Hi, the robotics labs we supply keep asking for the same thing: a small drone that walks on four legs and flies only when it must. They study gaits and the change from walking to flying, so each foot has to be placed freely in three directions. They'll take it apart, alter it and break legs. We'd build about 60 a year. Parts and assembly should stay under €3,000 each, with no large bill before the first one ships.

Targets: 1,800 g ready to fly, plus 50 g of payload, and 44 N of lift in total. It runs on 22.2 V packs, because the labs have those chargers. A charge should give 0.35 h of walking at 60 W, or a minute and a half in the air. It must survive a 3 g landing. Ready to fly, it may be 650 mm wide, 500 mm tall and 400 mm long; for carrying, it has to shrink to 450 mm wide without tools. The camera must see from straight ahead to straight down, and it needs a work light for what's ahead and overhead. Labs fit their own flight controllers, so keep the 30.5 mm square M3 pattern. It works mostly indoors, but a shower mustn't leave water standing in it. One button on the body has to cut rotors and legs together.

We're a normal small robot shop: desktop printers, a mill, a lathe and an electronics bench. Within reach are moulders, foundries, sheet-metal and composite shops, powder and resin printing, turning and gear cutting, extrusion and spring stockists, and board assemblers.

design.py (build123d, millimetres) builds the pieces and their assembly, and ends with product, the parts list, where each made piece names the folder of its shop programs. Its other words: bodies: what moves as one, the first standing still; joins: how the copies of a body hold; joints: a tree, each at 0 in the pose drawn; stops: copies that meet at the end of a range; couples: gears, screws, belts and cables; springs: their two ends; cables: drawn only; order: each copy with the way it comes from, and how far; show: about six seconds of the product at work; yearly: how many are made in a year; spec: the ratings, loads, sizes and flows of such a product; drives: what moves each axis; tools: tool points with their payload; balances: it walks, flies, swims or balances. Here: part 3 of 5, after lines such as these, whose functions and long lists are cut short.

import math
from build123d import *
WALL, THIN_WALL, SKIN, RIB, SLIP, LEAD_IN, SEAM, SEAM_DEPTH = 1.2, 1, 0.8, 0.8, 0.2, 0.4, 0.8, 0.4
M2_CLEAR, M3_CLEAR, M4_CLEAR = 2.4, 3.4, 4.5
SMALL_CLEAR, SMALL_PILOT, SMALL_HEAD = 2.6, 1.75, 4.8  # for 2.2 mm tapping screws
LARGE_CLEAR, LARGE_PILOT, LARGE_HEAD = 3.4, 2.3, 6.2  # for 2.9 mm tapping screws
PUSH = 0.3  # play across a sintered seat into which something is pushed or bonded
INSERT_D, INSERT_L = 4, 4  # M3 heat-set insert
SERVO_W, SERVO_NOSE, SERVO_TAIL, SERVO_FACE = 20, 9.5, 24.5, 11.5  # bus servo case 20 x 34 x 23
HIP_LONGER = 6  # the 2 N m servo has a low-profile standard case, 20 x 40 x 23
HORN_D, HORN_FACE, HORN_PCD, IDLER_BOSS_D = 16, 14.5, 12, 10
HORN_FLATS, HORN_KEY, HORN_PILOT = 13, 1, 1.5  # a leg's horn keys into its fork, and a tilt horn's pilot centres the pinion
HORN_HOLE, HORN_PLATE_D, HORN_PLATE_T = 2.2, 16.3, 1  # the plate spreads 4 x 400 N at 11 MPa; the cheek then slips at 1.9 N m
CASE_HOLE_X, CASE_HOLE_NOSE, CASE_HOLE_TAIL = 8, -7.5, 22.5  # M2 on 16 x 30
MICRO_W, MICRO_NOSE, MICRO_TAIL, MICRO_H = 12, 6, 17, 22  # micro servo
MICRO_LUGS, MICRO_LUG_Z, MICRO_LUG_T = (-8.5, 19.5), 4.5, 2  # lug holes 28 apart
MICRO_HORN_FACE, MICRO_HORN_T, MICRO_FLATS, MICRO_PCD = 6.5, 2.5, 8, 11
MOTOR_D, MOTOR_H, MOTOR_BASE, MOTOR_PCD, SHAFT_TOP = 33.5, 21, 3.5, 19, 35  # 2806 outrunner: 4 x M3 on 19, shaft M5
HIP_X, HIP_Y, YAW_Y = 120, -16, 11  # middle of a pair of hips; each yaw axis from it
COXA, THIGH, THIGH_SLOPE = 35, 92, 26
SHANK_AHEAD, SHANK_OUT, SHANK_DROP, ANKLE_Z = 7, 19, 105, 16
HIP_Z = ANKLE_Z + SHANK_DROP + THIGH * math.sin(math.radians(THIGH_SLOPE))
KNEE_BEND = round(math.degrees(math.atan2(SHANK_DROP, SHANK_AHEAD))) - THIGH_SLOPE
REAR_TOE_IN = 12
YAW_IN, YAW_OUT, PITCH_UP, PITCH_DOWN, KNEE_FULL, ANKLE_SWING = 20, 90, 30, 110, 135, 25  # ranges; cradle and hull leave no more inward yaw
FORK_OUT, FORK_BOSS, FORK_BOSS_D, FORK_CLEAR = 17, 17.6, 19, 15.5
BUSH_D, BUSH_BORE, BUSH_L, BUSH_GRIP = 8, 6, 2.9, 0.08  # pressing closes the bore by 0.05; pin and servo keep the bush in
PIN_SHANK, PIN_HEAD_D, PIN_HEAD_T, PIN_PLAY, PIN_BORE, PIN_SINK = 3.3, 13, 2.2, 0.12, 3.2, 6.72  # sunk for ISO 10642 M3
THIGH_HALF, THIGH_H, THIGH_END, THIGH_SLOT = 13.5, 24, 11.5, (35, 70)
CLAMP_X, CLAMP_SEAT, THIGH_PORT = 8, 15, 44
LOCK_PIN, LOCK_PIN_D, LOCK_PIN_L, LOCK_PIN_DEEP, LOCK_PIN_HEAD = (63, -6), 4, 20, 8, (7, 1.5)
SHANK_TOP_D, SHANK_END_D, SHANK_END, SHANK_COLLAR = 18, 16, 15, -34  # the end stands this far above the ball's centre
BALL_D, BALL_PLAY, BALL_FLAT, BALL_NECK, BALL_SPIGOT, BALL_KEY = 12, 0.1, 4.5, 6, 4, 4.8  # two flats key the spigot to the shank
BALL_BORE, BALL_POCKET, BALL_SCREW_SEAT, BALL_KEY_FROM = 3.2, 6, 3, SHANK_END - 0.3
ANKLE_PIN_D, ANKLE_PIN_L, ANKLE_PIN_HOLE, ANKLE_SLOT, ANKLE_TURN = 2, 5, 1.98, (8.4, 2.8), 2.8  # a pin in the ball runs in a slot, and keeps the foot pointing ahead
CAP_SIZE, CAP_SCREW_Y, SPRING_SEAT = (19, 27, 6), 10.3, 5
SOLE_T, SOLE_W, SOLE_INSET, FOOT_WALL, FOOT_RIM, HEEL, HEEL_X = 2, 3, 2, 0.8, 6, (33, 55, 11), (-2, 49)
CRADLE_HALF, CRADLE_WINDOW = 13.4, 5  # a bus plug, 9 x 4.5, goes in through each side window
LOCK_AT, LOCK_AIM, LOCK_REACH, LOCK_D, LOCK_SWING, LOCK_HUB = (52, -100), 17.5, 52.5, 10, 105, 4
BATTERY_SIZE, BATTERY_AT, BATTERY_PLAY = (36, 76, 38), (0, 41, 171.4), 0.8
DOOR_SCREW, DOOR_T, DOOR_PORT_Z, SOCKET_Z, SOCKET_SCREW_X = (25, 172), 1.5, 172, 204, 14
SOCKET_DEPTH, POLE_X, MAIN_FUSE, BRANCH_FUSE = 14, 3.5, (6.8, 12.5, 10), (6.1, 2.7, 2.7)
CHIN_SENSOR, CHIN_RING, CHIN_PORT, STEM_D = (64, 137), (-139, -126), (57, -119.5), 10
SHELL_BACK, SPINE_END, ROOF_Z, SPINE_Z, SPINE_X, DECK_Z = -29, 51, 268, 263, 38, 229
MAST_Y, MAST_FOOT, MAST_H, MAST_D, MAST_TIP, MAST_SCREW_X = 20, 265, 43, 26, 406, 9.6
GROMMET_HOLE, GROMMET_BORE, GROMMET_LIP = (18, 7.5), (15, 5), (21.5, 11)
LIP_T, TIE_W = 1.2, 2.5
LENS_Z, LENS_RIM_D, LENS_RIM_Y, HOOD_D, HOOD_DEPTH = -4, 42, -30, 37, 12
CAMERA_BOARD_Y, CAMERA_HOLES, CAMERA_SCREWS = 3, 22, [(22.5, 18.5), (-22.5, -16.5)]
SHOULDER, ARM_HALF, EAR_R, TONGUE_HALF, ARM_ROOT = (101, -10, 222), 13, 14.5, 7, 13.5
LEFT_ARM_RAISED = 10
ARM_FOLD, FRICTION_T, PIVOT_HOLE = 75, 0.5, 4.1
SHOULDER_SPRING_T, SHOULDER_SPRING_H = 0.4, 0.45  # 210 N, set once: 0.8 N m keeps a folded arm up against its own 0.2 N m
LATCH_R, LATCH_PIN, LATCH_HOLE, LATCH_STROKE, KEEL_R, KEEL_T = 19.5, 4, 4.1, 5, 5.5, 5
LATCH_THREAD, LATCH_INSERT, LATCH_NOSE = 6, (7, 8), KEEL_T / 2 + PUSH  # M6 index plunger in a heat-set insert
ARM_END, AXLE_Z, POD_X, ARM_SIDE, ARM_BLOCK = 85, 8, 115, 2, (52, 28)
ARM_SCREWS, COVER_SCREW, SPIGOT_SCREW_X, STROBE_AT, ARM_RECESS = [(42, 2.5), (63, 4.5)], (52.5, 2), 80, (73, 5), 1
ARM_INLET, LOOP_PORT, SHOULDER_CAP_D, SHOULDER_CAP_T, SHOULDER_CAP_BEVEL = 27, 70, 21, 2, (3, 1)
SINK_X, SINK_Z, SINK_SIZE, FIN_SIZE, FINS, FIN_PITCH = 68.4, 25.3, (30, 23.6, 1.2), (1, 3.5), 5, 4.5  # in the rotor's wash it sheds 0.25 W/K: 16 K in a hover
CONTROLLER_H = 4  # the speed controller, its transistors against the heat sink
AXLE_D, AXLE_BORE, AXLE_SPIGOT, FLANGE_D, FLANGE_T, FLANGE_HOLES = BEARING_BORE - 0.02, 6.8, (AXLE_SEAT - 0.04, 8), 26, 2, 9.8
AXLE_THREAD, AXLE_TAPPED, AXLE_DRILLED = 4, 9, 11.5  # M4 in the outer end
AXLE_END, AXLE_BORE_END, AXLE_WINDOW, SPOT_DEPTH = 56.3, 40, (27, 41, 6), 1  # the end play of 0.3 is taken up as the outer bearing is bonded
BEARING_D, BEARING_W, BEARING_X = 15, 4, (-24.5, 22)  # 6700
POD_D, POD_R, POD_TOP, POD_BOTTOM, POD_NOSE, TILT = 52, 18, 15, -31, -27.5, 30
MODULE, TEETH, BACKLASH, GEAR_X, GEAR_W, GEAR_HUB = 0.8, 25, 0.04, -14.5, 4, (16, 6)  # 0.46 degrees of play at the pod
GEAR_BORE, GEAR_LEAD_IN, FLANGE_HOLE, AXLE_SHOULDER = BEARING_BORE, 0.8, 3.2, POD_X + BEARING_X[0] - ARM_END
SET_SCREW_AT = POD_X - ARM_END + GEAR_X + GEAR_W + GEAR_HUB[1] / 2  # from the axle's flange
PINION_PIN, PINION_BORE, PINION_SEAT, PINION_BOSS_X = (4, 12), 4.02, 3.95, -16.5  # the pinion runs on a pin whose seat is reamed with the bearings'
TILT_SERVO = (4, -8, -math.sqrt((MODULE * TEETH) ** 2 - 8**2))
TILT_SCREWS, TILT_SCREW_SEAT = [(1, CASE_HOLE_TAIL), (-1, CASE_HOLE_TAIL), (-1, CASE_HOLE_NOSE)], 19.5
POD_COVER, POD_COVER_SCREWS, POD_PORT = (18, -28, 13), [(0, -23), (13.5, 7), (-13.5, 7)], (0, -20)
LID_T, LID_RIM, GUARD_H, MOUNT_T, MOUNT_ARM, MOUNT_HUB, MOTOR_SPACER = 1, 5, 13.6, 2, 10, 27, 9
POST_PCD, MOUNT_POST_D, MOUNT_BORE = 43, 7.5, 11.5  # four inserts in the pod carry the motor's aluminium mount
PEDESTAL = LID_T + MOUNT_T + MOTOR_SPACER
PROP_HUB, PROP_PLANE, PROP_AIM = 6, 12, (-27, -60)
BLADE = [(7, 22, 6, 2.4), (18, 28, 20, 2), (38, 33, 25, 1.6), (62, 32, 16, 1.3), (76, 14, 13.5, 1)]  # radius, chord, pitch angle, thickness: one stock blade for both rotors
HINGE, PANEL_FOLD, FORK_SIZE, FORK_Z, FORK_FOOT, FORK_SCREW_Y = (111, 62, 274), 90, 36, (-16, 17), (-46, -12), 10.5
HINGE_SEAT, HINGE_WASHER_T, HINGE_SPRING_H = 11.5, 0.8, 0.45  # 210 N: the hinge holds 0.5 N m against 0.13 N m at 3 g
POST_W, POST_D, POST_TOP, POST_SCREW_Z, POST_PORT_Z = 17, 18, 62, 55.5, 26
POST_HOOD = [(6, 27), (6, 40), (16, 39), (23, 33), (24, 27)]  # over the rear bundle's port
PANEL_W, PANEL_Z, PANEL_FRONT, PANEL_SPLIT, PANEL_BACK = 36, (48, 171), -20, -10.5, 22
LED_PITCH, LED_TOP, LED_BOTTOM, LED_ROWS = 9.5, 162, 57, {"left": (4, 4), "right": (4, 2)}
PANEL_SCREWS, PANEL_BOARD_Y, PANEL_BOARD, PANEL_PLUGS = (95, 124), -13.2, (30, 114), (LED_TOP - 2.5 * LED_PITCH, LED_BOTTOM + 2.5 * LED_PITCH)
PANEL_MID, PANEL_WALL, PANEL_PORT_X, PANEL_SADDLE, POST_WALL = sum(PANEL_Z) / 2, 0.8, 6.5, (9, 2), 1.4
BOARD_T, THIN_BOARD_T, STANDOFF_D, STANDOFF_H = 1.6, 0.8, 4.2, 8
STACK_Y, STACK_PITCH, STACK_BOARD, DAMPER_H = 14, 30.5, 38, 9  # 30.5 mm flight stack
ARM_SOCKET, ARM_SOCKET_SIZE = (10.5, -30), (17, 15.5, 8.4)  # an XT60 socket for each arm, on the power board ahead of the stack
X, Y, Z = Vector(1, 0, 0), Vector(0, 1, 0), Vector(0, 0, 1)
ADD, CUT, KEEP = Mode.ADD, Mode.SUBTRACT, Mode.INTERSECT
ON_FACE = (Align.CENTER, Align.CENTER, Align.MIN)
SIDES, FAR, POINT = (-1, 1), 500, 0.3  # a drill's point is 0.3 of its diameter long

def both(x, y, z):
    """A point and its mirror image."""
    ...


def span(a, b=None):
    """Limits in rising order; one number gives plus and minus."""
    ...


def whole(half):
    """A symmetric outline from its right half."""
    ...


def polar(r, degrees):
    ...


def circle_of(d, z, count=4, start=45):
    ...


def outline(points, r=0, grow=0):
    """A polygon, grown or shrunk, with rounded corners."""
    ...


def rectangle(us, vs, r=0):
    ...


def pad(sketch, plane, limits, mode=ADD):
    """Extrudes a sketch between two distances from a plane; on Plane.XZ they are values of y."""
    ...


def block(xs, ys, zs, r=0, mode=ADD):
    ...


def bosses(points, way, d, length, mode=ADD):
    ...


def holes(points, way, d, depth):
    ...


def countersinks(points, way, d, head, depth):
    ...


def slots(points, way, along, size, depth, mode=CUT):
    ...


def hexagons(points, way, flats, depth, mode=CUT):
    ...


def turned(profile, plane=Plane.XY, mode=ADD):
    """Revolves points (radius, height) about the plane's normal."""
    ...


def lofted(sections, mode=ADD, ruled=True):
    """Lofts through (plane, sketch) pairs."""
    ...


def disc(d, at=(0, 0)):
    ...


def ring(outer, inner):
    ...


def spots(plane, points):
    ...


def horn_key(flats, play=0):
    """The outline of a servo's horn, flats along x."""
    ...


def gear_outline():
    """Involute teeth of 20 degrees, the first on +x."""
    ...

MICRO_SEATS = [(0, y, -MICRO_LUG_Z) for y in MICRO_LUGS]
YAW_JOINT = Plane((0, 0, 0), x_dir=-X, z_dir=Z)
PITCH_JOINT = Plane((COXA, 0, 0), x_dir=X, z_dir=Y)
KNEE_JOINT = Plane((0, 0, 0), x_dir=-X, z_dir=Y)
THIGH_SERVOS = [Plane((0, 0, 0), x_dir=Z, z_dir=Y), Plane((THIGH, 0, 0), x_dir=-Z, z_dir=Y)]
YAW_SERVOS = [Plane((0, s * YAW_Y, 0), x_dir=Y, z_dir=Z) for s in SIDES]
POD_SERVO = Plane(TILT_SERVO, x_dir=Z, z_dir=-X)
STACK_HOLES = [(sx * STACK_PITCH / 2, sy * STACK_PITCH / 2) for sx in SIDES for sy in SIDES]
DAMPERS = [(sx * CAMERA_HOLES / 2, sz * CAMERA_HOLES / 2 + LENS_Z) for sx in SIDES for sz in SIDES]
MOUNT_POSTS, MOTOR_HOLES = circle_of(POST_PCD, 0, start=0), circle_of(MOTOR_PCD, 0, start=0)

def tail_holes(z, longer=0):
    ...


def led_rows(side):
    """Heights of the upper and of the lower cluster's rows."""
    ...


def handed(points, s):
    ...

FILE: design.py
def make_tilt_axle():
    """Along z, its flange on z = 0; the window and the set screw's spot face +y."""
    (spigot_d, spigot_l), r = AXLE_SPIGOT, AXLE_D / 2
    with BuildPart() as axle:
        turned([(0, -spigot_l), (spigot_d / 2 - 0.5, -spigot_l), (spigot_d / 2, 0.5 - spigot_l), (spigot_d / 2, 0), (FLANGE_D / 2, 0), (FLANGE_D / 2, FLANGE_T), (spigot_d / 2, FLANGE_T),
                (spigot_d / 2, AXLE_SHOULDER), (r, AXLE_SHOULDER), (r, AXLE_END - 0.4), (r - 0.4, AXLE_END), (0, AXLE_END)])
        turned([(0, -spigot_l), (AXLE_BORE / 2, -spigot_l), (AXLE_BORE / 2, AXLE_BORE_END), (0, AXLE_BORE_END + AXLE_BORE * POINT)], mode=CUT)
        holes([(0, 0, AXLE_END)], -Z, AXLE_THREAD, AXLE_TAPPED)
        turned([(0, AXLE_END), (1.65, AXLE_END), (1.65, AXLE_END - AXLE_DRILLED), (0, AXLE_END - AXLE_DRILLED - 3.3 * POINT)], mode=CUT)
        slots([(0, 0, sum(AXLE_WINDOW[:2]) / 2)], Y, Z, (AXLE_WINDOW[1] - AXLE_WINDOW[0], AXLE_WINDOW[2]), r)
        turned([(0, r - SPOT_DEPTH), (SPOT_DEPTH, r), (0, r)], Plane((0, 0, SET_SCREW_AT), x_dir=X, z_dir=Y), CUT)
        holes([(0, s * FLANGE_HOLES, 0) for s in SIDES], Z, FLANGE_HOLE, FLANGE_T)
    return axle.part

def make_tilt_gear():
    """Stands still on the axle; its set screw comes from +y."""
    hub_d, hub_l = GEAR_HUB
    with BuildPart() as gear:
        pad(gear_outline(), Plane.XY, (0, GEAR_W))
        bosses([(0, 0, GEAR_W)], Z, hub_d, hub_l)
        countersinks([(0, 0, 0)], Z, GEAR_BORE, GEAR_BORE + 2 * GEAR_LEAD_IN, GEAR_W + hub_l)
        holes([(0, 0, GEAR_W + hub_l / 2)], Y, 3, hub_d)
    return gear.part


def make_tilt_pinion():
    with BuildPart() as pinion:
        pad(gear_outline(), Plane.XY, (0, GEAR_W))
        holes([(0, 0, 0)], Z, PINION_BORE, GEAR_W)
        holes(circle_of(HORN_PCD, 0), Z, HORN_HOLE, GEAR_W)
    return pinion.part


def pod_outline(grow=0):
    return rectangle(span(POD_D / 2 + grow), span(POD_D / 2 + grow), POD_R + grow)


def make_pod():
    """The tilt axis is x, pointing outward."""
    side, (wide, low, high) = POD_D / 2, POD_COVER
    tub = lambda grow, floor: [(Plane.XY.offset(floor), pod_outline(grow - 2.5)), (Plane.XY.offset(floor + 2.5), pod_outline(grow)), (Plane.XY.offset(POD_TOP), pod_outline(grow))]
    servo_seats = spots(POD_SERVO, [(s * CASE_HOLE_X, y, -SERVO_FACE) for s, y in TILT_SCREWS])
    with BuildPart() as pod:
        lofted(tub(0, POD_BOTTOM))
        pad(rectangle(span(wide), (low, high), 4), Plane.YZ, (0, side))
        for z in (POD_TOP - 4, POD_BOTTOM + 15):
            pad(ring(pod_outline(1), pod_outline(-SEAM_DEPTH)) & rectangle((-FAR, side - 8), span(FAR)), Plane.XY, (z, z + SEAM), CUT)
        for s in SIDES:
            block(span(SEAM / 2), span(s * (side - SEAM_DEPTH), s * FAR), (POD_BOTTOM, POD_TOP - 4), mode=CUT)
        lofted(tub(-WALL, POD_BOTTOM + WALL), CUT)
        # bearing housings, servo pads and screw bosses
        bosses([(POD_NOSE, 0, 0)], X, 28, 3.3)
        bosses([(POD_NOSE, 0, 0)], X, BEARING_D + 3, BEARING_X[0] + BEARING_W + 1 - POD_NOSE)
        bosses([(side, 0, 0)], -X, BEARING_D + 3, side - BEARING_X[1] + 1)
        bosses(servo_seats, X, 6.8, side - 3 - servo_seats[0].X)
        bosses([(side, y, z) for y, z in POD_COVER_SCREWS], -X, 5, 6)
        bosses([(1 - side, *TILT_SERVO[1:])], X, 8, PINION_BOSS_X + side - 1)
        web = [(1 - side, -3), (BEARING_X[0] + BEARING_W + 1, -3), (PINION_BOSS_X, TILT_SERVO[2]), (PINION_BOSS_X, POD_BOTTOM + 1), (3 - side, POD_BOTTOM + 1), (1 - side, POD_BOTTOM + 3)]
        pad(outline(web), Plane.XZ, (TILT_SERVO[1] - WALL / 2, TILT_SERVO[1] + WALL / 2))
        bosses([(x, y, POD_TOP + LID_T) for x, y, _ in MOUNT_POSTS], -Z, MOUNT_POST_D, 7.5)
        for s in SIDES:
            gusset = handed([(POST_PCD / 2, POD_TOP), (POST_PCD / 2, POD_TOP - 6.5), (side - 1, POD_TOP - 14), (side - 1, POD_TOP)], s)
            for plane in (Plane.XZ, Plane.YZ):
                pad(outline(gusset), plane, span(MOUNT_POST_D / 2 - 1))
        axis = Plane((0, 0, 0), x_dir=Z, z_dir=X)
        r, inner, outer = BEARING_D / 2 + 0.025, BEARING_X[0] + BEARING_W, BEARING_X[1]
        turned([(0, POD_NOSE), (r + LEAD_IN, POD_NOSE), (r, POD_NOSE + LEAD_IN), (r, inner), (r - 0.8, inner), (r - 0.8, outer), (r, outer), (r, side - LEAD_IN), (r + LEAD_IN, side), (0, side)], axis, CUT)
        with BuildSketch(Plane((POD_NOSE, 0, 0), x_dir=Z, z_dir=X)):  # the axle's screw heads stop in these arcs
            for middle in (0, 180):
                with BuildLine(mode=Mode.PRIVATE) as arc:
                    CenterArc((0, 0), FLANGE_HOLES, middle - TILT - 1, 2 * TILT + 2)
                SlotArc(arc.edge(), 6)
        extrude(amount=2.5, mode=CUT)
        holes(servo_seats, X, M2_CLEAR, 12)
        holes([(TILT_SCREW_SEAT, p.Y, p.Z) for p in servo_seats], X, 4.6, 8)
        holes([(side, y, z) for y, z in POD_COVER_SCREWS], -X, SMALL_PILOT, 5.2)
        holes([(x, y, POD_TOP + LID_T) for x, y, _ in MOUNT_POSTS], -Z, INSERT_D, 5.5)
        holes([(-side, *TILT_SERVO[1:])], X, PINION_SEAT, side + PINION_BOSS_X)
        slots([(*POD_PORT, POD_BOTTOM)], Z, X, (12, 5), 3)
    return pod.part


def make_pod_cover():
    wide, low, high = POD_COVER
    with BuildPart() as cover:
        pad(rectangle(span(wide), (low, high), 4), Plane.XY, (0, 1.8))
        chamfer(cover.edges().group_by(Axis.Z)[-1], 0.6)
        turned([(0, 0), (9.6, 0), (9.6, 2.5), (7, 4.8), (0, 4.8)])
        pad(rectangle(span(11), (-19, -12), 2), Plane.XY, (1.8, 2.6))
        turned([(0, 0), (8.4, 0), (8.4, 1.8), (6, 3.8), (0, 3.8)], mode=CUT)
        with BuildSketch(mode=Mode.PRIVATE) as pocket:
            add(rectangle(span(wide - 2), (low + 2, high - 2), 2))
            for at, d in [((0, 0), 19.5), *[(p, 7) for p in POD_COVER_SCREWS]]:
                add(disc(d, at), mode=CUT)
        pad(pocket.sketch, Plane.XY, (0, 1.8 - SKIN), CUT)
        holes([(*p, 0) for p in POD_COVER_SCREWS], Z, SMALL_CLEAR, 2)
    return cover.part


def make_pod_lid():
    """Lies round the pod's four posts, under the motor's mount; its guard is on the arm's side."""
    with BuildPart() as lid:
        pad(pod_outline(1), Plane.XY, (0, LID_T))
        with BuildSketch(Plane.XY.offset(LID_T)):  # one plain guard on both pods
            add(ring(pod_outline(1), pod_outline(1 - SKIN)))
            add(rectangle((-FAR, -MOUNT_ARM / 2 - 1), span(FAR)), mode=KEEP)
        extrude(amount=GUARD_H - LID_T)
        pad(ring(pod_outline(1), pod_outline(1 - SKIN)), Plane.XY, (LID_T, LID_RIM))
        bosses([(0, 0, 0)], Z, MOUNT_BORE - 2 * SLIP, LID_T + MOUNT_T + 1)  # keeps the motor's leads off the mount's edge
        holes([(0, 0, 0)], Z, MOUNT_BORE - 2 * SLIP - 2 * SKIN, LID_T + MOUNT_T + 1)
        holes(MOTOR_HOLES, Z, LARGE_HEAD, LID_T)
        holes(MOUNT_POSTS, Z, MOUNT_POST_D + 1, LID_T)
        for k in range(4):  # outlets for rain, one between each two arms of the mount
            pad(rectangle((24, 36), span(3)), Plane((0, 0, 0), x_dir=(*polar(1, 45 + 90 * k), 0), z_dir=Z), (LID_T, LID_RIM - 1), CUT)
    return lid.part


def make_motor_mount():
    """An aluminium cross: the motor stands on it on four spacers, in the wash, and nothing hot touches nylon."""
    with BuildPart() as mount:
        bosses([(0, 0, 0)], Z, MOUNT_HUB, MOUNT_T)
        for along in (X, Y):
            slots([(0, 0, 0)], Z, along, (POST_PCD + 8, MOUNT_ARM), MOUNT_T, ADD)
        holes([(0, 0, 0)], Z, MOUNT_BORE, MOUNT_T)
        holes(MOTOR_HOLES + MOUNT_POSTS, Z, 3.2, MOUNT_T)
    return mount.part


# ================================================================ light panels
def panel_fork(s):
    """Hinge axis on x at the origin; the strut runs inward and down to the deck."""
    half, (low, high), gap = FORK_SIZE / 2, FORK_Z, POST_W / 2 + FRICTION_T
    foot_x, foot_y, foot_z = s * FORK_FOOT[0], FORK_FOOT[1], DECK_Z - HINGE[2]
    strut = lambda wall, top: [(Plane.XY.offset(z), rectangle((x - w + 2 * wall, x + w - 2 * wall), (y - d + wall, y + d - wall), 3 - wall))
                                    for x, y, z, w, d in ((s * -9, 0, top, 8.5, 9), (s * -20, -5, -30, 13, 8), (foot_x + s * 8, foot_y, foot_z + 5, 16, 7), (foot_x + s * 2, foot_y, foot_z, 8.5, 7))]
    with BuildPart() as room:
        block(span(half - THIN_WALL), span(half - THIN_WALL), (low - 5, high - THIN_WALL))
        fillet(room.edges(), 3)
        block(span(gap + WALL), (-POST_D / 2 - WALL, FAR), (-POST_D / 2 - WALL, FAR), mode=CUT)
        holes([(0, -half, 1)], Y, 23 + 2 * THIN_WALL, half - POST_D / 2)
        block(span(s * 1, -s * FAR), span(10.5), (-FAR, low + 3), mode=CUT)  # a floor where the strut meets the inner cheek
        block(span(s * 1, -s * (gap + WALL)), span(POST_D / 2 + WALL), (-FAR, -POST_D / 2), mode=CUT)
    with BuildPart() as fork:
        block(span(half), span(half), FORK_Z)
        fillet(fork.edges(), 4)
        add(room.part, mode=CUT)
        lofted(strut(0, low + 3))
        block((foot_x - 9, foot_x + 9), (foot_y - 14, foot_y + 14), (foot_z, foot_z + 2), 5)
        slots([(foot_x, foot_y, foot_z)], Z, Y, (2 * FORK_SCREW_Y + 7, 7), 8, ADD)
        lofted(strut(WALL, low + 3.5), CUT)
        lofted([(plane, sketch & rectangle(span(foot_x + s * 3, s * FAR), span(FAR))) for plane, sketch in strut(1, low)[2:]])  # its heel stays solid
        bosses([(-half, 0, 0)], X, 12, FORK_SIZE)
        block(span(gap), (-POST_D / 2, FAR), (-POST_D / 2, FAR), mode=CUT)
        holes([(0, -half, 1)], Y, 23, 6)
        holes([(0, -half, 2)], Y, 16, half - POST_D / 2)
        holes([(-half, 0, 0)], X, M4_CLEAR, FORK_SIZE)
        holes([(s * HINGE_SEAT, 0, 0)], X * s, 9.5, half)
        hexagons([(-s * HINGE_SEAT, 0, 0)], X * -s, 7 + PUSH, half)
        holes([(foot_x, foot_y + k * FORK_SCREW_Y, foot_z) for k in SIDES], Z, LARGE_PILOT, 7.2)
    return fork.part


def make_left_panel_fork():
    return panel_fork(-1)


def make_right_panel_fork():
    return panel_fork(1)


def make_panel_post():
    w, d = POST_W / 2, POST_D / 2
    with BuildPart() as post:
        block(span(w), span(d), (0, POST_TOP), 2)
        bosses([(-w, 0, 0)], X, POST_D - 0.6, POST_W)
        pad(outline(POST_HOOD), Plane.YZ, span(w))
        pad(outline([(0, 0), *POST_HOOD[1:], (POST_HOOD[-1][0], 0)], grow=-THIN_WALL) & rectangle((d, FAR), span(FAR)), Plane.YZ, span(w - POST_WALL), CUT)
        block(span(w - POST_WALL), span(d - WALL), (-d, POST_TOP), 1, CUT)
        block(span(w - POST_WALL), span(FAR), (-d, 0), mode=CUT)
        block(span(w - POST_WALL), (-FAR, 0), (-d, 15), mode=CUT)
        bosses([(-w, 0, 0)], X, 7.4, POST_W)
        holes([(-w, 0, 0)], X, 4.2, POST_W)
        pad(rectangle(span(w - POST_WALL), (POST_PORT_Z - 7, POST_PORT_Z + 8), 1.5), Plane.XZ, (0, d), CUT)
        bosses([(0, d, POST_SCREW_Z)], -Y, 5, 5.8)
        holes([(0, d, POST_SCREW_Z)], -Y, SMALL_PILOT, 6)
    return post.part


def panel_outline(grow=0):
    return rectangle(span(PANEL_W / 2 + grow), (PANEL_Z[0] - grow, PANEL_Z[1] + grow), 5 + grow)


def saddle(grow=0):
    """The shallow notch along a panel's top."""
    (half, deep), top = PANEL_SADDLE, PANEL_Z[1]
    return outline(whole([(half, top - deep), (half + 2 * deep, top + deep)]), grow=grow)


def make_panel_back():
    w, d = (POST_W + PUSH) / 2, POST_D / 2
    board_back = PANEL_BOARD_Y + THIN_BOARD_T
    with BuildPart() as back:
        pad(panel_outline(), Plane.XZ, (PANEL_SPLIT, PANEL_BACK))
        chamfer(back.edges().group_by(Axis.Y)[-1], 1.5)
        chamfer(back.edges().group_by(Axis.Y)[0], 0.3)
        pad(panel_outline(-PANEL_WALL), Plane.XZ, (PANEL_SPLIT, PANEL_BACK - 2), CUT)
        pad(panel_outline(-2), Plane.XZ, (PANEL_SPLIT, PANEL_BACK - PANEL_WALL), CUT)
        pad(saddle(PANEL_WALL) & panel_outline(-0.4), Plane.XZ, (PANEL_SPLIT, PANEL_BACK - 1.5))
        pad(saddle(PANEL_WALL) & panel_outline(-1.6), Plane.XZ, (PANEL_SPLIT, PANEL_BACK - 0.4))
        pad(saddle(), Plane.XZ, (PANEL_SPLIT, PANEL_BACK), CUT)
        # socket for the post and screw towers
        block(span(w + THIN_WALL), (PANEL_SPLIT, d + WALL), (PANEL_Z[0] + 0.5, POST_TOP + THIN_WALL))
        webs = (PANEL_Z[0] + 0.5, POST_TOP)
        for s in SIDES:
            block(span(s * w, s * (w + RIB)), (d, PANEL_BACK - 0.5), webs)
        for y in (PANEL_SPLIT + 0.4, d):
            pad(panel_outline(-0.4) & rectangle(span(FAR), webs), Plane.XZ, (y, y + RIB))
        towers = [(0, PANEL_BACK, z) for z in PANEL_SCREWS]
        bosses(towers, -Y, 6.8, PANEL_BACK - board_back)
        bosses([(0, PANEL_BACK, POST_SCREW_Z)], -Y, 6.8, PANEL_BACK - d)
        block(span(w), (-d - PUSH, d), (0, POST_TOP), 2, CUT)
        block(span(w - 2), span(d - 1.5), (0, POST_TOP + 3), 1, CUT)
        holes(towers, -Y, SMALL_HEAD, PANEL_BACK - board_back - WALL)
        holes([(0, PANEL_BACK, POST_SCREW_Z)], -Y, SMALL_HEAD, PANEL_BACK - d - WALL)
        holes(towers, -Y, SMALL_CLEAR, 40)
        holes([(0, PANEL_BACK, POST_SCREW_Z)], -Y, SMALL_CLEAR, PANEL_BACK - d)
    return back.part


def panel_front(side):
    upper, lower = led_rows(side)
    lamps = [(k * LED_PITCH, PANEL_FRONT, z) for z in upper + lower for k in (-1, 0, 1)]
    field = (lower[-1] + 7, upper[-1] - 7)
    with BuildPart() as front:
        pad(panel_outline(), Plane.XZ, (PANEL_FRONT, PANEL_SPLIT))
        chamfer(front.edges().group_by(Axis.Y)[0], 1.2)
        chamfer(front.edges().group_by(Axis.Y)[-1], 0.3)
        pad(panel_outline(-THIN_WALL), Plane.XZ, (PANEL_FRONT + THIN_WALL + 0.8, PANEL_SPLIT), CUT)
        pad(panel_outline(-2.4), Plane.XZ, (PANEL_FRONT + THIN_WALL, PANEL_SPLIT), CUT)
        for rows in (upper, lower):  # a frame round each cluster
            frame = lambda grow: rectangle(span(LED_PITCH + grow), (min(rows) - grow, max(rows) + grow), grow - 2)
            pad(ring(frame(5.6), frame(4.8)), Plane.XZ, (PANEL_FRONT - SEAM_DEPTH, PANEL_FRONT))
        bosses(lamps, -Y, 8.6, 1.2)
        holes([(x, y - 1.2, z) for x, y, z in lamps], Y, 6.4, 1.2 + THIN_WALL)
        if side == "left":
            pad(ring(rectangle(span(15.5), field, 1), rectangle(span(15.5 - SEAM), (field[0] + SEAM, field[1] - SEAM), 0.5)), Plane.XZ, (PANEL_FRONT, PANEL_FRONT + 0.3), CUT)
        else:
            ribs = [field[0] + 0.5 + 3.2 * k for k in range(17)]
            for z in ribs:
                block(span(15), (PANEL_FRONT - 0.8, PANEL_FRONT), (z - 0.7, z + 0.7))
            slots([(0, PANEL_FRONT, z + 1.6) for z in ribs if abs(z + 1.6 - PANEL_MID) < 7], Y, X, (12, 1.2), THIN_WALL)
        posts = [(0, PANEL_BOARD_Y, z) for z in PANEL_SCREWS]
        bosses(posts, -Y, 5, PANEL_BOARD_Y - PANEL_FRONT - 1)
        holes(posts, -Y, SMALL_PILOT, 5.2)
    return front.part


def make_left_panel_front():
    return panel_front("left")


def make_right_panel_front():
    return panel_front("right")


def lens_plate(rows):
    with BuildPart() as plate:
        block(span(LED_PITCH + 4), span((rows - 1) * LED_PITCH / 2 + 4), (-0.8, 0), 3)
        with GridLocations(LED_PITCH, LED_PITCH, 3, rows):
            Cylinder(2.7, 2.6, align=ON_FACE)
        fillet(plate.edges().group_by(Axis.Z)[-1], 1.6)
    return plate.part


def make_large_lens_plate():
    return lens_plate(4)


def make_small_lens_plate():
    return lens_plate(2)


def make_panel_board():
    with BuildPart() as board:
        block(span(PANEL_BOARD[0] / 2), span(PANEL_BOARD[1] / 2), (0, THIN_BOARD_T), 3)
        holes([(0, z - PANEL_MID, 0) for z in PANEL_SCREWS], Z, 2.7, THIN_BOARD_T)
        holes([(PANEL_PORT_X, 0, 0)], Z, 5, THIN_BOARD_T)
    return board.part


# ================================================================ bought units: outer shapes and mounting faces
def make_servo_case(longer=0):
    """Bus servo: output along +z, tail toward +y."""
    tail = SERVO_TAIL + longer
    with BuildPart() as case:
        block(span(SERVO_W / 2), (-SERVO_NOSE, tail), span(SERVO_FACE), 2)
        bosses([(0, 0, -SERVO_FACE)], -Z, IDLER_BOSS_D, HORN_FACE - SERVO_FACE)
        holes([(0, 0, -HORN_FACE)], Z, 3, 7.5)
        holes([(0, 0, SERVO_FACE)], -Z, 6.1, 5)
        for s in SIDES:
            holes([(x, y, s * SERVO_FACE) for x in span(CASE_HOLE_X) for y in (CASE_HOLE_NOSE, CASE_HOLE_TAIL + longer)], Z * -s, 2, 5.5)
            block(span(s * 1, s * 5.5), (tail - 4, tail), span(4.5), mode=CUT)  # two keyed bus sockets
    return case.part


def make_servo_horn():
    """A leg's horn, with two flats."""
    with BuildPart() as horn:
        bosses([(0, 0, SERVO_FACE - 4.9)], Z, 6, 6)
        pad(horn_key(HORN_FLATS), Plane.XY, (SERVO_FACE + SLIP, HORN_FACE + HORN_KEY))
        holes(circle_of(HORN_PCD, SERVO_FACE), Z, 2, 5)
    return horn.part


def make_tilt_horn():
    r = PINION_PIN[0] / 2
    with BuildPart() as horn:
        turned([(0, SERVO_FACE - 4.9), (3, SERVO_FACE - 4.9), (3, SERVO_FACE + SLIP), (HORN_D / 2, SERVO_FACE + SLIP), (HORN_D / 2, HORN_FACE), (r, HORN_FACE), (r, HORN_FACE + HORN_PILOT - 0.3),
                (r - 0.3, HORN_FACE + HORN_PILOT), (0, HORN_FACE + HORN_PILOT)])
        holes(circle_of(HORN_PCD, SERVO_FACE), Z, 2, 4)
    return horn.part


def make_plunger_body():
    """Index plunger: its nose on z = 0, its knob toward +z."""
    grip = ARM_HALF - LATCH_NOSE
    with BuildPart() as body:
        bosses([(0, 0, 0)], Z, LATCH_THREAD, grip + 5)
        hexagons([(0, 0, grip)], Z, 8, 3, ADD)
        holes([(0, 0, 0)], Z, LATCH_PIN + 0.05, 4 + LATCH_STROKE)
        holes([(0, 0, 0)], Z, 2.1, grip + 5)
    return body.part


def make_plunger_pin():
    r, knob = (LATCH_PIN - 0.04) / 2, ARM_HALF - LATCH_NOSE + 5
    return revolved([(0, -LATCH_STROKE), (r - 0.3, -LATCH_STROKE), (r, 0.3 - LATCH_STROKE), (r, 4), (1, 4), (1, knob), (3.5, knob), (3.5, knob + 4), (6, knob + 6), (6, knob + 8), (0, knob + 9)])


def make_micro_servo_case():
    with BuildPart() as case:
        block(span(MICRO_W / 2), (-MICRO_NOSE, MICRO_TAIL), (-MICRO_H, 0), 1)
        block(span(MICRO_W / 2), (MICRO_LUGS[0] - 2.3, MICRO_LUGS[1] + 2.3), (-MICRO_LUG_Z - MICRO_LUG_T, -MICRO_LUG_Z), 2)
        bosses([(0, 0, 0)], Z, 11, 3.6)
        holes([(0, 0, -2)], Z, 4.9, 6)
        holes(MICRO_SEATS, -Z, 2.4, MICRO_LUG_T)
    return case.part


def make_micro_servo_horn():
    with BuildPart() as horn:
        pad(horn_key(MICRO_FLATS), Plane.XY, (MICRO_HORN_FACE - MICRO_HORN_T, MICRO_HORN_FACE))
        bosses([(0, 0, -1.9)], Z, 4.8, 7)
        holes(both(MICRO_PCD / 2, 0, 0), Z, 2, MICRO_HORN_FACE)
    return horn.part


def make_motor_stator():
    with BuildPart() as stator:
        turned([(2.55, 0), (14.5, 0), (14.5, MOTOR_BASE), (5, MOTOR_BASE), (5, 6), (7, 6), (7, 14), (5, 14), (5, 17.4), (2.55, 17.4)])
        with PolarLocations(10, 12):
            with Locations((0, 0, 10)):
                Box(7, 3.2, 8)
        holes(MOTOR_HOLES, Z, 3, MOTOR_BASE)
    return stator.part


def make_motor_bell():
    r = MOTOR_D / 2
    with BuildPart() as bell:
        turned([(14, 4.2), (r, 4.2), (r, MOTOR_H - 4), (r - 4, MOTOR_H), (2.5, MOTOR_H), (2.5, SHAFT_TOP), (0, SHAFT_TOP), (0, 0.5), (2.5, 0.5), (2.5, 17.5), (6, 17.5), (6, 19.5), (12, 19.5), (14, 16.5)])
        with PolarLocations(13, 6):
            with Locations((0, 0, 18)):
                Box(9, 8, 7, mode=CUT)
    return bell.part


def propeller(hand):
    """Two blades; hand 1 lifts when it turns anticlockwise, seen from above."""
    with BuildPart() as blade:
        for r, chord, angle, thick in BLADE:
            with BuildSketch(Plane((r, 0, PROP_PLANE + r / 40), x_dir=(0, *polar(1, hand * angle)), z_dir=X)):
                with BuildLine():
                    for s in SIDES:  # face and back of the blade
                        ThreePointArc((s * chord / 2, 0), (0, s * thick / 2), (-s * chord / 2, 0))
                make_face()
        loft(ruled=True)
    with BuildPart() as prop:
        turned([(0, 0), (9, 0), (14, 2), (14, 4.5), (8.5, 5), (8.5, PROP_PLANE - 2), (12, PROP_PLANE - 1), (12, PROP_PLANE + 1.5), (9, PROP_PLANE + 2.2), (0, PROP_PLANE + 2.2)])
        with PolarLocations(0, 2):
            add(blade.part)
        holes([(0, 0, 0)], Z, 5.05, PROP_HUB)
        holes([(0, 0, PROP_HUB)], Z, 13, 20)
    return prop.part


def module(w, length, h, parts=()):
    """A small bought board on z = 0, with its larger parts (x, y, width, length, height) on top."""
    with BuildPart() as unit:
        block(span(w / 2), span(length / 2), (0, h), min(w, length) / 12)
        for x, y, a, b, c in parts:
            block((x - a / 2, x + a / 2), (y - b / 2, y + b / 2), (h, h + c))
    return unit.part


def stack_board(hole, parts):
    with BuildPart() as board:
        add(module(STACK_BOARD, STACK_BOARD, BOARD_T, parts))
        holes([(*p, 0) for p in STACK_HOLES], Z, hole, BOARD_T)
    return board.part


def make_power_board():
    (x, y), (w, length, h) = ARM_SOCKET, ARM_SOCKET_SIZE
    with BuildPart() as board:
        add(stack_board(3.2, [(0, 0, 14, 10, 2.5), (0, -14, 20, 8, 4.5), (0, 16, 12, 5, 1)]))
        block(span(STACK_BOARD / 2), (y - length / 2 - 1, 1 - STACK_BOARD / 2), (0, BOARD_T), 1)
        for s in SIDES:
            block((s * x - w / 2, s * x + w / 2), (y - length / 2, y + length / 2), (BOARD_T, BOARD_T + h))
    return board.part


def make_damper(bore=3.1, waist=4.2, d=6.5, low=DAMPER_H - BOARD_T - 2, high=2):
    """A silicone grommet whose groove takes a board."""
    with BuildPart() as damper:
        turned([(bore / 2, 0), (d / 2, 0), (d / 2, low), (waist / 2, low), (waist / 2, low + BOARD_T), (d / 2, low + BOARD_T), (d / 2, low + BOARD_T + high), (bore / 2, low + BOARD_T + high)])
    return damper.part


def make_camera():
    """Board camera on z = 0, its M12 lens along +z."""
    tip = CAMERA_BOARD_Y - LENS_RIM_Y - HOOD_DEPTH + 4
    with BuildPart() as camera:
        add(module(28, 28, BOARD_T, [(0, 0, 15, 15, 7)]))
        turned([(0, 8), (6, 8), (6, tip - 10), (9.5, tip - 10), (9.5, tip - 3), (8.5, tip - 2), (6.5, tip - 2), (6, tip - 3), (3.8, tip - 3), (3.8, tip - 1.5), (2.5, tip - 0.7), (0, tip - 0.4)])
        holes([(x, z - LENS_Z, 0) for x, z in DAMPERS], Z, 3.4, BOARD_T)
    return camera.part


def make_grommet():
    with BuildPart() as grommet:
        slots([(0, 0, -SKIN)], Z, X, GROMMET_HOLE, SKIN, ADD)
        slots([(0, 0, 0), (0, 0, -SKIN - LIP_T)], Z, X, GROMMET_LIP, LIP_T, ADD)
        slots([(0, 0, -4)], Z, X, GROMMET_BORE, 8)
    return grommet.part


def make_cable_tie():
    """Drawn tight round three cables, behind a grommet that its head can't pass."""
    with BuildPart() as tie:
        slots([(0, 0, 0)], Z, X, (14.2, 6), TIE_W, ADD)
        block((6.5, 10.5), span(2.2), (0, TIE_W))
        slots([(0, 0, 0)], Z, X, (12.2, 4), TIE_W)
    return tie.part


def make_battery():
    with BuildPart() as battery:
        Box(*BATTERY_SIZE)
        fillet(battery.edges().filter_by(Axis.Y), 3)
    return battery.part


def make_battery_socket():
    with BuildPart() as socket:
        block(span(SOCKET_SCREW_X + 3.5), span(7), (0, 2), 3)
        block(span(10.7), span(5.2), (-SOCKET_DEPTH, 0), 1)
        block(span(9.5), span(4), (-7, 2), 1, CUT)
        holes(both(SOCKET_SCREW_X, 0, 0), Z, SMALL_CLEAR, 2)
    return socket.part


def make_battery_plug():
    with BuildPart() as plug:
        block(span(9.52), span(4.02), (-7, 2), 1)
        block(span(10.5), span(5), (2, 14), 2)
    return plug.part


def revolved(profile):
    with BuildPart() as part:
        turned(profile)
    return part.part


def make_motion_dome():
    with BuildPart() as dome:
        with Locations((0, 0, 7)):
            Sphere(9.5)
        block(span(10), span(10), (-10, 0), mode=CUT)
        bosses([(0, 0, 0)], -Z, STEM_D, 12)
    return dome.part


def make_mast():
    tip = MAST_TIP - MAST_FOOT - MAST_H
    return revolved([(0, -9), (3, -9), (3, 0), (5, 0), (5, 2), (2.5, 3), (2.2, tip - 3), (3.2, tip - 2.5), (3.2, tip - 0.5), (2.5, tip), (0, tip)])


def screw(d, length, head_d, head_h, tip=0.3):
    """Pan, button or cap screw: the head stands on z = 0."""
    return revolved([(0, -length), (d / 2 - tip, -length), (d / 2, -length + tip), (d / 2, 0), (head_d / 2, 0), (head_d / 2, head_h * 0.4), (head_d * 0.3, head_h), (d * 0.3, head_h), (d * 0.3, head_h * 0.4), (0, head_h * 0.4)])


def tapping_screw(d, length):
    head_d, head_h = {2.2: (4.2, 1.8), 2.9: (5.5, 2.4)}[d]
    return screw(d, length, head_d, head_h, d * 0.4)


def sunk_screw(d, length):
    return revolved([(0, -length), (d / 2, -length), (d / 2, -0.62 * d), (1.12 * d, 0), (d * 0.3, 0), (d * 0.3, -d * 0.4), (0, -d * 0.4)])


def sleeve(bore, d, low, high):
    return revolved([(bore / 2, low), (d / 2, low), (d / 2, high), (bore / 2, high)])


def dowel(d, length):
    return revolved([(0, 0), (0.4 * d, 0), (d / 2, d / 10), (d / 2, length - d / 10), (0.4 * d, length), (0, length)])


def disc_spring(bore, d, thickness, fitted):
    return revolved([(d / 2, 0), (d / 2, thickness), (bore / 2, fitted), (bore / 2, fitted - thickness)])


def nut(d, flats, h, collar=0):
    with BuildPart() as part:
        hexagons([(0, 0, 0)], Z, flats, h, ADD)
        if collar:
            bosses([(0, 0, h)], Z, flats - 0.4, collar)
        holes([(0, 0, 0)], Z, d, h + collar)
    return part.part


# ================================================================ where the copies stand, and the order in which they go in
places, linkages, bodies = {}, {}, {"hull": []}
joins, joints, drives, stops, couples, springs, cables = [], [], [], [], [], [], []
HOME = Location()


def point(frame, p=(0, 0, 0)):
    return [round(v, 3) for v in (frame * Pos(p)).position]


def way(frame, v=Z):
    return [round(c, 5) for c in (frame * Pos(v)).position - frame.position]


def seats(frame, points, out):
    """Places at these points of a frame, their z along out."""
    return [frame * Plane(p, z_dir=out).location for p in points]


def put(steps, name, body, frames, source=None, travel=20):
    """Sets copies of a piece on a body, and adds their step; they come along their own z unless source says otherwise."""
    frames = frames if isinstance(frames, list) else [frames]
    names = [f"{name}-{len(places.get(name, [])) + k + 1}" for k in range(len(frames))]
    places.setdefault(name, []).extend(frames)
    bodies.setdefault(body, []).extend(names)
    steps.append({"put": names, "from": source or way(frames[0]), "travel": travel} if steps else {"put": names})
    return names[0] if len(names) == 1 else names


def together(steps):
    """The last two steps are the two parts of one bought unit."""
    last = steps.pop()
    steps[-1]["put"] += last["put"]


def bring(steps, name, group, source, travel):
    """Builds a group aside, and brings it in."""
    steps += [{"group": name, "steps": group}, {"put": [f"@{name}"], "from": source, "travel": travel}]


def join(a, b, how):
    joins.extend([copy, b, how] for copy in (a if isinstance(a, list) else [a]))


def hinge(name, on_body, moves, frame, axis, limits=None, **words):
    joints.append({"name": name, "type": "hinge", "on": on_body, "moves": moves, "at": point(frame), "axis": way(frame, axis), **({"range": limits} if limits else {}), **words})


RATINGS = {"Hip servo": (1, 2, 330), "Joint servo": (0.5, 1, 380), "Tilt servo": (0.4, 0.8, 500), "Micro servo": (0.1, 0.22, 500), "Motor": (0.15, 0.3, 174000)}


def drive(joint, kind, parts, speed=None):
    rated, peak, top_speed = RATINGS[kind]
    drives.append({"joint": joint, "by": list(parts), "rated": rated, "peak": peak, "speed": speed or top_speed, "brake": False})


def servo(steps, kind, fixed, case, moving, horn, source, travel):
    parts = put(steps, f"{kind} case", fixed, case, source, travel), put(steps, f"{kind} horn", moving, horn, source, travel)
    together(steps)
    return parts


def bush(steps, body, joint, holder):
    join(put(steps, "Idler bush", body, seats(joint, [(0, 0, -HORN_FACE - SLIP - BUSH_L)], Z), way(joint, -Z), 5), holder, "press")


def idler(steps, body, joint):
    put(steps, "Idler pin", body, seats(joint, [(0, 0, -HORN_FACE)], -Z), travel=5)
    put(steps, "Idler screw with thread lock", body, seats(joint, [(0, 0, -HORN_FACE - PIN_SHANK - PIN_HEAD_T)], -Z), travel=11)


def close_fork(steps, fork_body, servo_body, joint):
    put(steps, "Horn plate", fork_body, joint * Pos(0, 0, FORK_OUT), travel=4)
    put(steps, "Horn screw with thread lock", fork_body, seats(joint, circle_of(HORN_PCD, FORK_OUT + HORN_PLATE_T), Z), travel=8)
    idler(steps, servo_body, joint)


def insert(steps, body, frame, at, out, holder):
    join(put(steps, "Insert", body, seats(frame, at, out), travel=8), holder, "press")  # knurled, and melted in

def leg(steps, cradle, s, end):
    """One leg on its cradle: s is the side, end is -1 in front and 1 behind."""
    side = "left" if s < 0 else "right"
    name, hand, toe = f"{side} {'front' if end < 0 else 'rear'}", -s * end, REAR_TOE_IN * (end > 0)
    hip, upper, lower, sole = (f"{name} {link}" for link in ("hip", "thigh", "shank", "foot"))
    yoke = Location((s * HIP_X, HIP_Y + end * YAW_Y, HIP_Z), (0, 0, end * 90 + s * toe))
    thigh = yoke * Pos(COXA, 0, 0) * Rot(0, THIGH_SLOPE, 0)
    knee = thigh * Pos(THIGH, 0, 0) * Rot(0, -THIGH_SLOPE, 0)
    ankle = knee * Pos(SHANK_AHEAD, hand * SHANK_OUT, -SHANK_DROP) * Rot(0, 0, 90)
    level = Pos(ankle.position)
    yaw_case = cradle * YAW_SERVOS[s * end > 0].location
    yaw_joint, pitch_joint, knee_joint = yoke * YAW_JOINT.location, yoke * PITCH_JOINT.location, knee * KNEE_JOINT.location
    cases = [thigh * plane.location for plane in THIGH_SERVOS]
    up, down, ahead = [0, 0, 1], [0, 0, -1], way(yoke, X)

    shank_steps, ball_steps, foot_steps = [], [], []
    shank_copy = put(shank_steps, "Shank A" if hand > 0 else "Shank B", lower, knee)
    insert(shank_steps, lower, ankle, [(0, 0, SHANK_END + BALL_SPIGOT)], -Z, shank_copy)
    join(put(shank_steps, "Knee cover", lower, knee, way(knee, X), 32), shank_copy, "snap")
    bush(shank_steps, lower, knee_joint, shank_copy)
    ball = put(ball_steps, "Ankle ball", lower, ankle)
    join(put(ball_steps, "Ankle pin", lower, seats(ankle, [(BALL_POCKET / 2, 0, 0)], X), travel=5), ball, "press")
    put(ball_steps, "Ankle cap", sole, ankle)
    spring = put(ball_steps, "Ankle spring", sole, ankle * Pos(0, 0, SPRING_SEAT))
    bring(shank_steps, f"{name} ankle", ball_steps, down, 10)
    put(shank_steps, "Ankle screw with thread lock", lower, seats(ankle, [(0, 0, BALL_SCREW_SEAT)], -Z), travel=28)
    foot = put(foot_steps, f"{name.capitalize()} foot", sole, level)
    join(put(foot_steps, "Front sole" if end < 0 else "Rear sole", sole, level * Pos(0, 0, SOLE_T / 2 - ANKLE_Z) * Rot(0, 180 * (s < 0), 0), down, 5), foot, "glue")
    bring(shank_steps, f"{name} pad", foot_steps, down, 20)
    put(shank_steps, "Cover screw", sole, seats(ankle, [(0, k * CAP_SCREW_Y, -2) for k in SIDES], -Z))

    leg_steps = []
    shell = put(leg_steps, "Thigh", upper, thigh)
    insert(leg_steps, upper, thigh, [(CLAMP_X, 0, CLAMP_SEAT)], Z, shell)
    pitch_servo = servo(leg_steps, "Hip servo", upper, cases[0], hip, pitch_joint, way(thigh, Y), 28)
    knee_servo = servo(leg_steps, "Joint servo", upper, cases[1], lower, knee_joint, way(thigh, Y), 28)
    cover = put(leg_steps, "Thigh cover", upper, thigh, way(thigh, Y), 10)
    for k in SIDES:
        put(leg_steps, "Case screw with thread lock", upper, [p for case, longer in zip(cases, (HIP_LONGER, 0)) for p in seats(case, tail_holes(k * THIGH_HALF, longer), Z * k)], travel=8)
    put(leg_steps, "Short screw with thread lock", upper, seats(thigh, [(CLAMP_X, 0, SERVO_W / 2 + 6)], Z), travel=8)
    if end < 0:
        pin = put(leg_steps, "Lock pin", upper, seats(thigh, [(LOCK_PIN[0], -hand * (THIGH_HALF - LOCK_PIN_DEEP), LOCK_PIN[1])], Y * -hand), travel=10)
        join(pin, cover if hand < 0 else shell, "glue")
    bring(leg_steps, f"{name} lower leg", shank_steps, ahead, 30)
    close_fork(leg_steps, lower, upper, knee_joint)

    yaw_servo = servo(steps, "Joint servo", "hull", yaw_case, hip, yaw_joint, [s, 0, 0], 18)
    for k in SIDES:
        put(steps, "Case screw with thread lock", "hull", seats(yaw_case, tail_holes(k * CRADLE_HALF), Z * k), travel=8)
    yoke_steps = []
    fork = put(yoke_steps, "Hip yoke", hip, yoke)
    bush(yoke_steps, hip, yaw_joint, fork)
    bush(yoke_steps, hip, pitch_joint, fork)
    bring(steps, f"{name} yoke", yoke_steps, way(yoke, X), 30)
    close_fork(steps, hip, "hull", yaw_joint)
    bring(steps, f"{name} leg", leg_steps, ahead, 32)
    close_fork(steps, hip, upper, pitch_joint)

    # Each axis is free over its whole range; near the ends, the controller keeps the feet clear of each other and of the hips, and the knees clear of the hull.
    unlocked = {"after": {f"{side} leg lock": LOCK_SWING}} if end < 0 else {}
    hinge(f"{name} hip yaw", "hull", hip, yoke, Z * hand, [toe - YAW_IN, toe + YAW_OUT], **unlocked)
    hinge(f"{name} hip pitch", hip, upper, thigh, Y, [-THIGH_SLOPE - PITCH_UP, PITCH_DOWN - THIGH_SLOPE], **unlocked)
    hinge(f"{name} knee", upper, lower, knee, Y, [-KNEE_BEND, KNEE_FULL - KNEE_BEND], **unlocked)
    swing = [-ANKLE_SWING, ANKLE_SWING]
    joints.append({"name": f"{name} ankle", "type": "ball", "on": lower, "moves": sole, "at": point(ankle), "axis": up, "range": {"tilt": swing, "lean": swing, "turn": [-ANKLE_TURN, ANKLE_TURN]},
                   "holds_by": [spring, shank_copy], "lifted": True})
    springs.append({"copy": spring, "from": [sole, point(ankle, (0, 0, SPRING_SEAT))], "to": [lower, point(ankle, (0, 0, SHANK_END))]})
    drive(f"{name} hip yaw", "Joint servo", yaw_servo)
    drive(f"{name} hip pitch", "Hip servo", pitch_servo)
    drive(f"{name} knee", "Joint servo", knee_servo)
    linkages[name] = (yoke, thigh)


def arm(steps, s, hull):
    """One arm with its tilting pod; the left is the right one turned half round."""
    side = "left" if s < 0 else "right"
    link, pod_body, pinion_body, rotor = (f"{side} {part}" for part in ("arm", "pod", "tilt pinion", "rotor"))
    raised = LEFT_ARM_RAISED * (s < 0)
    pivot = Pos(s * SHOULDER[0], *SHOULDER[1:])
    root = pivot * Rot(0, 0, 90 - s * 90) * Rot(0, -raised, 0)
    axle = root * Plane((ARM_END, 0, AXLE_Z), x_dir=Y, z_dir=X).location
    pod = root * Pos(POD_X, 0, AXLE_Z)
    case, lid = pod * POD_SERVO.location, pod * Pos(0, 0, POD_TOP)
    motor = lid * Pos(0, 0, PEDESTAL)
    out, up, open_side = way(root, X), way(root), way(root, -Y)

    arm_steps, sink_steps, cover_steps, pod_steps, servo_steps, motor_steps = [], [], [], [], [], []
    beam = put(arm_steps, "Arm", link, root)
    insert(arm_steps, link, root, [(SPIGOT_SCREW_X, ARM_HALF, AXLE_Z)], Y, beam)
    sink = put(sink_steps, "Heat sink", link, root * Pos(SINK_X, 0, SINK_Z))
    join(put(sink_steps, "Speed controller", link, root * Pos(SINK_X, 0, SINK_Z - CONTROLLER_H), way(root, -Z), 4), sink, "glue")  # heat-conducting epoxy
    bring(arm_steps, f"{side} controller", sink_steps, open_side, 26)
    join(sink, beam, "glue")  # silicone, which keeps the rain out
    put(arm_steps, "Tilt axle", link, axle, travel=10)
    put(arm_steps, "Frame screw", link, seats(axle, [(0, k * FLANGE_HOLES, FLANGE_T) for k in SIDES], Z), travel=12)
    put(arm_steps, "Spigot screw with thread lock", link, seats(root, [(SPIGOT_SCREW_X, AXLE_SPIGOT[0] / 2 + 8, AXLE_Z)], Y), travel=10)

    shell = put(pod_steps, "Pod", pod_body, pod)
    insert(pod_steps, pod_body, lid, [(x, y, LID_T) for x, y, _ in MOUNT_POSTS], Z, shell)
    for k, x in zip(SIDES, BEARING_X):
        seat = seats(pod, [(x, 0, 0)], X)
        join(put(pod_steps, "Bearing outer ring", pod_body, seat, way(pod, X * k), 10), shell, "glue")
        put(pod_steps, "Bearing inner ring", link, seat)
        together(pod_steps)
    mesh = math.degrees(math.atan2(TILT_SERVO[2], TILT_SERVO[1]))  # from the axle toward the pinion, about x from y
    gear_turn = round(mesh / (360 / TEETH)) * 360 / TEETH - mesh  # a tooth of the fixed gear lies this far from the line of centres
    pinion = pod * Plane((GEAR_X, *TILT_SERVO[1:]), x_dir=Y, z_dir=X).location * Rot(0, 0, mesh + 180 + 180 / TEETH - gear_turn)
    horn = pinion * Plane((0, 0, GEAR_W + HORN_FACE), x_dir=X, z_dir=-Z).location
    tilt_servo = servo(servo_steps, "Tilt servo", pod_body, case, pinion_body, horn, up, 10)
    pinion_copy = put(servo_steps, "Tilt pinion", pinion_body, pinion, way(pod, -X), 5)
    put(servo_steps, "Hub screw with thread lock", pinion_body, seats(pinion, circle_of(HORN_PCD, 0), -Z), travel=9)
    bring(pod_steps, f"{side} tilt drive", servo_steps, up, 48)
    pin_end = GEAR_X + GEAR_W - HORN_PILOT - PUSH
    join(put(pod_steps, "Pinion pin", pod_body, seats(pod, [(pin_end, *TILT_SERVO[1:])], -X), travel=15), shell, "press")  # it sets the centres; the servo is then screwed down where it stands
    put(pod_steps, "Pod screw with thread lock", pod_body, seats(pod, [(TILT_SCREW_SEAT, p.Y, p.Z) for p in spots(POD_SERVO, [(k * CASE_HOLE_X, y, 0) for k, y in TILT_SCREWS])], X), travel=15)
    gear = pod * Plane((GEAR_X, 0, 0), x_dir=Y, z_dir=X).location
    gear_copy = put(pod_steps, "Tilt gear", link, gear, way(pod, (0, *polar(-1, mesh))), 28)
    bring(arm_steps, f"{side} pod", pod_steps, out, 56)
    put(arm_steps, "Set screw with thread lock", link, seats(axle, [(0, AXLE_D / 2 - SPOT_DEPTH + 5, SET_SCREW_AT)], Y), travel=12)
    put(arm_steps, "Axle washer", link, axle * Pos(0, 0, AXLE_END), travel=3)
    put(arm_steps, "Axle screw with thread lock", link, axle * Pos(0, 0, AXLE_END + 1), travel=10)
    face = pod * Plane((POD_D / 2, 0, 0), x_dir=Y, z_dir=X).location
    put(arm_steps, "Pod cover", pod_body, face, travel=6)
    put(arm_steps, "Cover screw", pod_body, seats(face, [(*p, 1.8) for p in POD_COVER_SCREWS], Z), travel=8)
    put(arm_steps, "Pod lid", pod_body, lid, travel=4)
    mount = lid * Pos(0, 0, LID_T)
    put(motor_steps, "Motor mount", pod_body, mount)
    put(motor_steps, "Motor spacer", pod_body, [mount * Pos(x, y, MOUNT_T) for x, y, _ in MOTOR_HOLES], travel=4)
    stator, bell = put(motor_steps, "Motor stator", pod_body, motor), put(motor_steps, "Motor bell", rotor, motor)
    together(motor_steps)
    put(motor_steps, "Motor screw with thread lock", pod_body, seats(mount, MOTOR_HOLES, -Z), travel=16)
    bring(arm_steps, f"{side} motor", motor_steps, up, 16)
    put(arm_steps, "Short screw with thread lock", pod_body, seats(mount, [(x, y, MOUNT_T) for x, y, _ in MOUNT_POSTS], Z), travel=8)
    # The leads of motor and servo are plugged in before the arm is shut.
    cover = put(cover_steps, "Arm cover", link, root)
    join(put(cover_steps, "Strobe", link, seats(root, [(STROBE_AT[0], -ARM_HALF, STROBE_AT[1])], -Y), travel=5), cover, "glue")
    bring(arm_steps, f"{side} arm cover", cover_steps, open_side, 25)
    put(arm_steps, "Frame screw", link, seats(root, [(x, ARM_HALF, z) for x, z in ARM_SCREWS], Y), travel=12)
    put(arm_steps, "Frame screw", link, seats(root, [(COVER_SCREW[0], -ARM_HALF, COVER_SCREW[1])], -Y), travel=12)

    washers = [put(arm_steps, "Friction washer", link, seats(pivot, [(0, k * TONGUE_HALF, 0)], Y * k), travel=8) for k in SIDES]
    join(washers, beam, "glue")
    bring(steps, f"{side} wing", arm_steps, way(root, Vector(2, 0, 1).normalized()), 36)
    put(steps, "Shoulder cap", "hull", seats(pivot, [(0, -ARM_HALF, 0)], -Y), travel=4)
    put(steps, "Shoulder bolt", "hull", seats(pivot, [(0, -ARM_HALF - SHOULDER_CAP_T, 0)], -Y), travel=42)
    put(steps, "Shoulder cap", "hull", seats(pivot, [(0, ARM_HALF, 0)], Y), travel=14)
    put(steps, "Shoulder spring", "hull", seats(pivot, [(0, ARM_HALF + SHOULDER_CAP_T, 0)], Y), travel=12)
    put(steps, "Lock nut M4", "hull", seats(pivot, [(0, ARM_HALF + SHOULDER_CAP_T + SHOULDER_SPRING_H, 0)], Y), travel=10)
    latch = seats(pivot, [(0, LATCH_NOSE, -LATCH_R)], Y)[0]
    drawn = (LATCH_STROKE - PUSH) * (raised > 0)  # the raised arm's pin rests on the keel, and springs in as the arm comes level
    join(put(steps, "Latch insert", "hull", latch * Pos(0, 0, ARM_HALF - LATCH_NOSE), travel=10), hull, "press")
    plunger = put(steps, "Arm latch body", "hull", latch, travel=18), put(steps, "Arm latch pin", f"{side} latch", latch * Pos(0, 0, drawn), travel=18)
    together(steps)

    # To fold the arm, its propeller is turned in line with it and its latch pulled; no nut is touched. The washers are picked by thickness to fill the ears.
    joints.append({"name": f"{side} arm latch", "type": "slide", "on": "hull", "moves": f"{side} latch", "at": point(latch), "axis": way(latch), "range": [-drawn, round(LATCH_STROKE - drawn, 1)],
                   "holds_by": list(plunger), **({"after": {f"{side} arm fold": -raised}} if raised else {})})
    stops.extend({"joint": f"{side} arm latch", "at": at, "between": list(plunger)} for at in joints[-1]["range"])
    hinge(f"{side} arm fold", "hull", link, root, -Y, [-raised, ARM_FOLD - raised], holds_by=[washers[0], hull],
          after={f"{side} rotor": -s * PROP_AIM[s > 0], f"{side} arm latch": joints[-1]["range"][1]})
    stops.extend({"joint": f"{side} arm fold", "at": at, "between": [beam, hull]} for at in (-raised, ARM_FOLD - raised))
    hinge(f"{side} rotor tilt", link, pod_body, pod, X * s, [-TILT, TILT])
    hinge(f"{side} tilt pinion", pod_body, pinion_body, pinion, Z * s)
    couples.append({"follows": f"{side} tilt pinion", "drive": f"{side} rotor tilt", "ratio": 1, "between": [pinion_copy, gear_copy]})
    hinge(f"{side} rotor", pod_body, rotor, motor, Z * s)
    drive(f"{side} rotor tilt", "Tilt servo", tilt_servo)
    drive(f"{side} rotor", "Motor", (stator, bell))
    linkages[side] = (root, pod, motor)


def panel(steps, s):
    side = "left" if s < 0 else "right"
    body, hub = f"{side} panel", Pos(s * HINGE[0], *HINGE[1:])
    facing = lambda y, z: hub * Plane((0, y, z), x_dir=X, z_dir=-Y).location
    behind, inner = [0, 1, 0], PANEL_FRONT + THIN_WALL
    panel_steps, back_steps = [], []
    front = put(panel_steps, f"{side.capitalize()} panel front", body, hub)
    for rows in led_rows(side):
        join(put(panel_steps, "Large lens plate" if len(rows) > 2 else "Small lens plate", body, facing(inner, sum(rows) / len(rows)), behind, 12), front, "glue")
    join(put(panel_steps, "Patch antenna" if s < 0 else "Loudspeaker", body, seats(hub, [(0, inner, PANEL_MID)], Y), behind, 12), front, "glue")
    put(panel_steps, f"{side.capitalize()} panel board", body, facing(PANEL_BOARD_Y + THIN_BOARD_T, PANEL_MID), behind, 6)
    put(back_steps, "Panel back", body, hub)
    post = put(back_steps, "Panel post", body, hub, [0, 0, -1], 18)
    put(back_steps, "Cover screw", body, seats(hub, [(0, POST_D / 2 + WALL, POST_SCREW_Z)], Y))
    bring(panel_steps, f"{side} panel back", back_steps, behind, 8)
    put(panel_steps, "Cover screw", body, seats(hub, [(0, PANEL_BOARD_Y + THIN_BOARD_T + WALL, z) for z in PANEL_SCREWS], Y), travel=42)

    fork = put(steps, f"{side.capitalize()} panel fork", "hull", hub, travel=5)
    put(steps, "Frame screw", "hull", seats(hub, [(s * FORK_FOOT[0], FORK_FOOT[1] + k * FORK_SCREW_Y, DECK_Z - 3 - HINGE[2]) for k in SIDES], -Z), travel=24)
    washers = [put(panel_steps, "Hinge washer", body, seats(hub, [(k * POST_W / 2, 0, 0)], X * k), travel=4) for k in SIDES]
    join(washers, post, "glue")
    bring(steps, body, panel_steps, [0, 0, 1], 28)
    for name, x, travel in (("Plain washer", 0, 8), ("Hinge spring", HINGE_WASHER_T, 8), ("Hinge bolt", HINGE_WASHER_T + HINGE_SPRING_H, 38)):
        put(steps, name, "hull", seats(hub, [(s * (HINGE_SEAT + x), 0, 0)], X * s), travel=travel)
    put(steps, "Lock nut M4", "hull", seats(hub, [(-s * HINGE_SEAT, 0, 0)], X * -s), travel=8)
    hinge(f"{side} panel fold", "hull", body, hub, -X, [0, PANEL_FOLD], holds_by=[washers[0], fork])  # its washers, too, are picked by thickness
    stops.extend({"joint": f"{side} panel fold", "at": at, "between": [post, fork]} for at in (0, PANEL_FOLD))
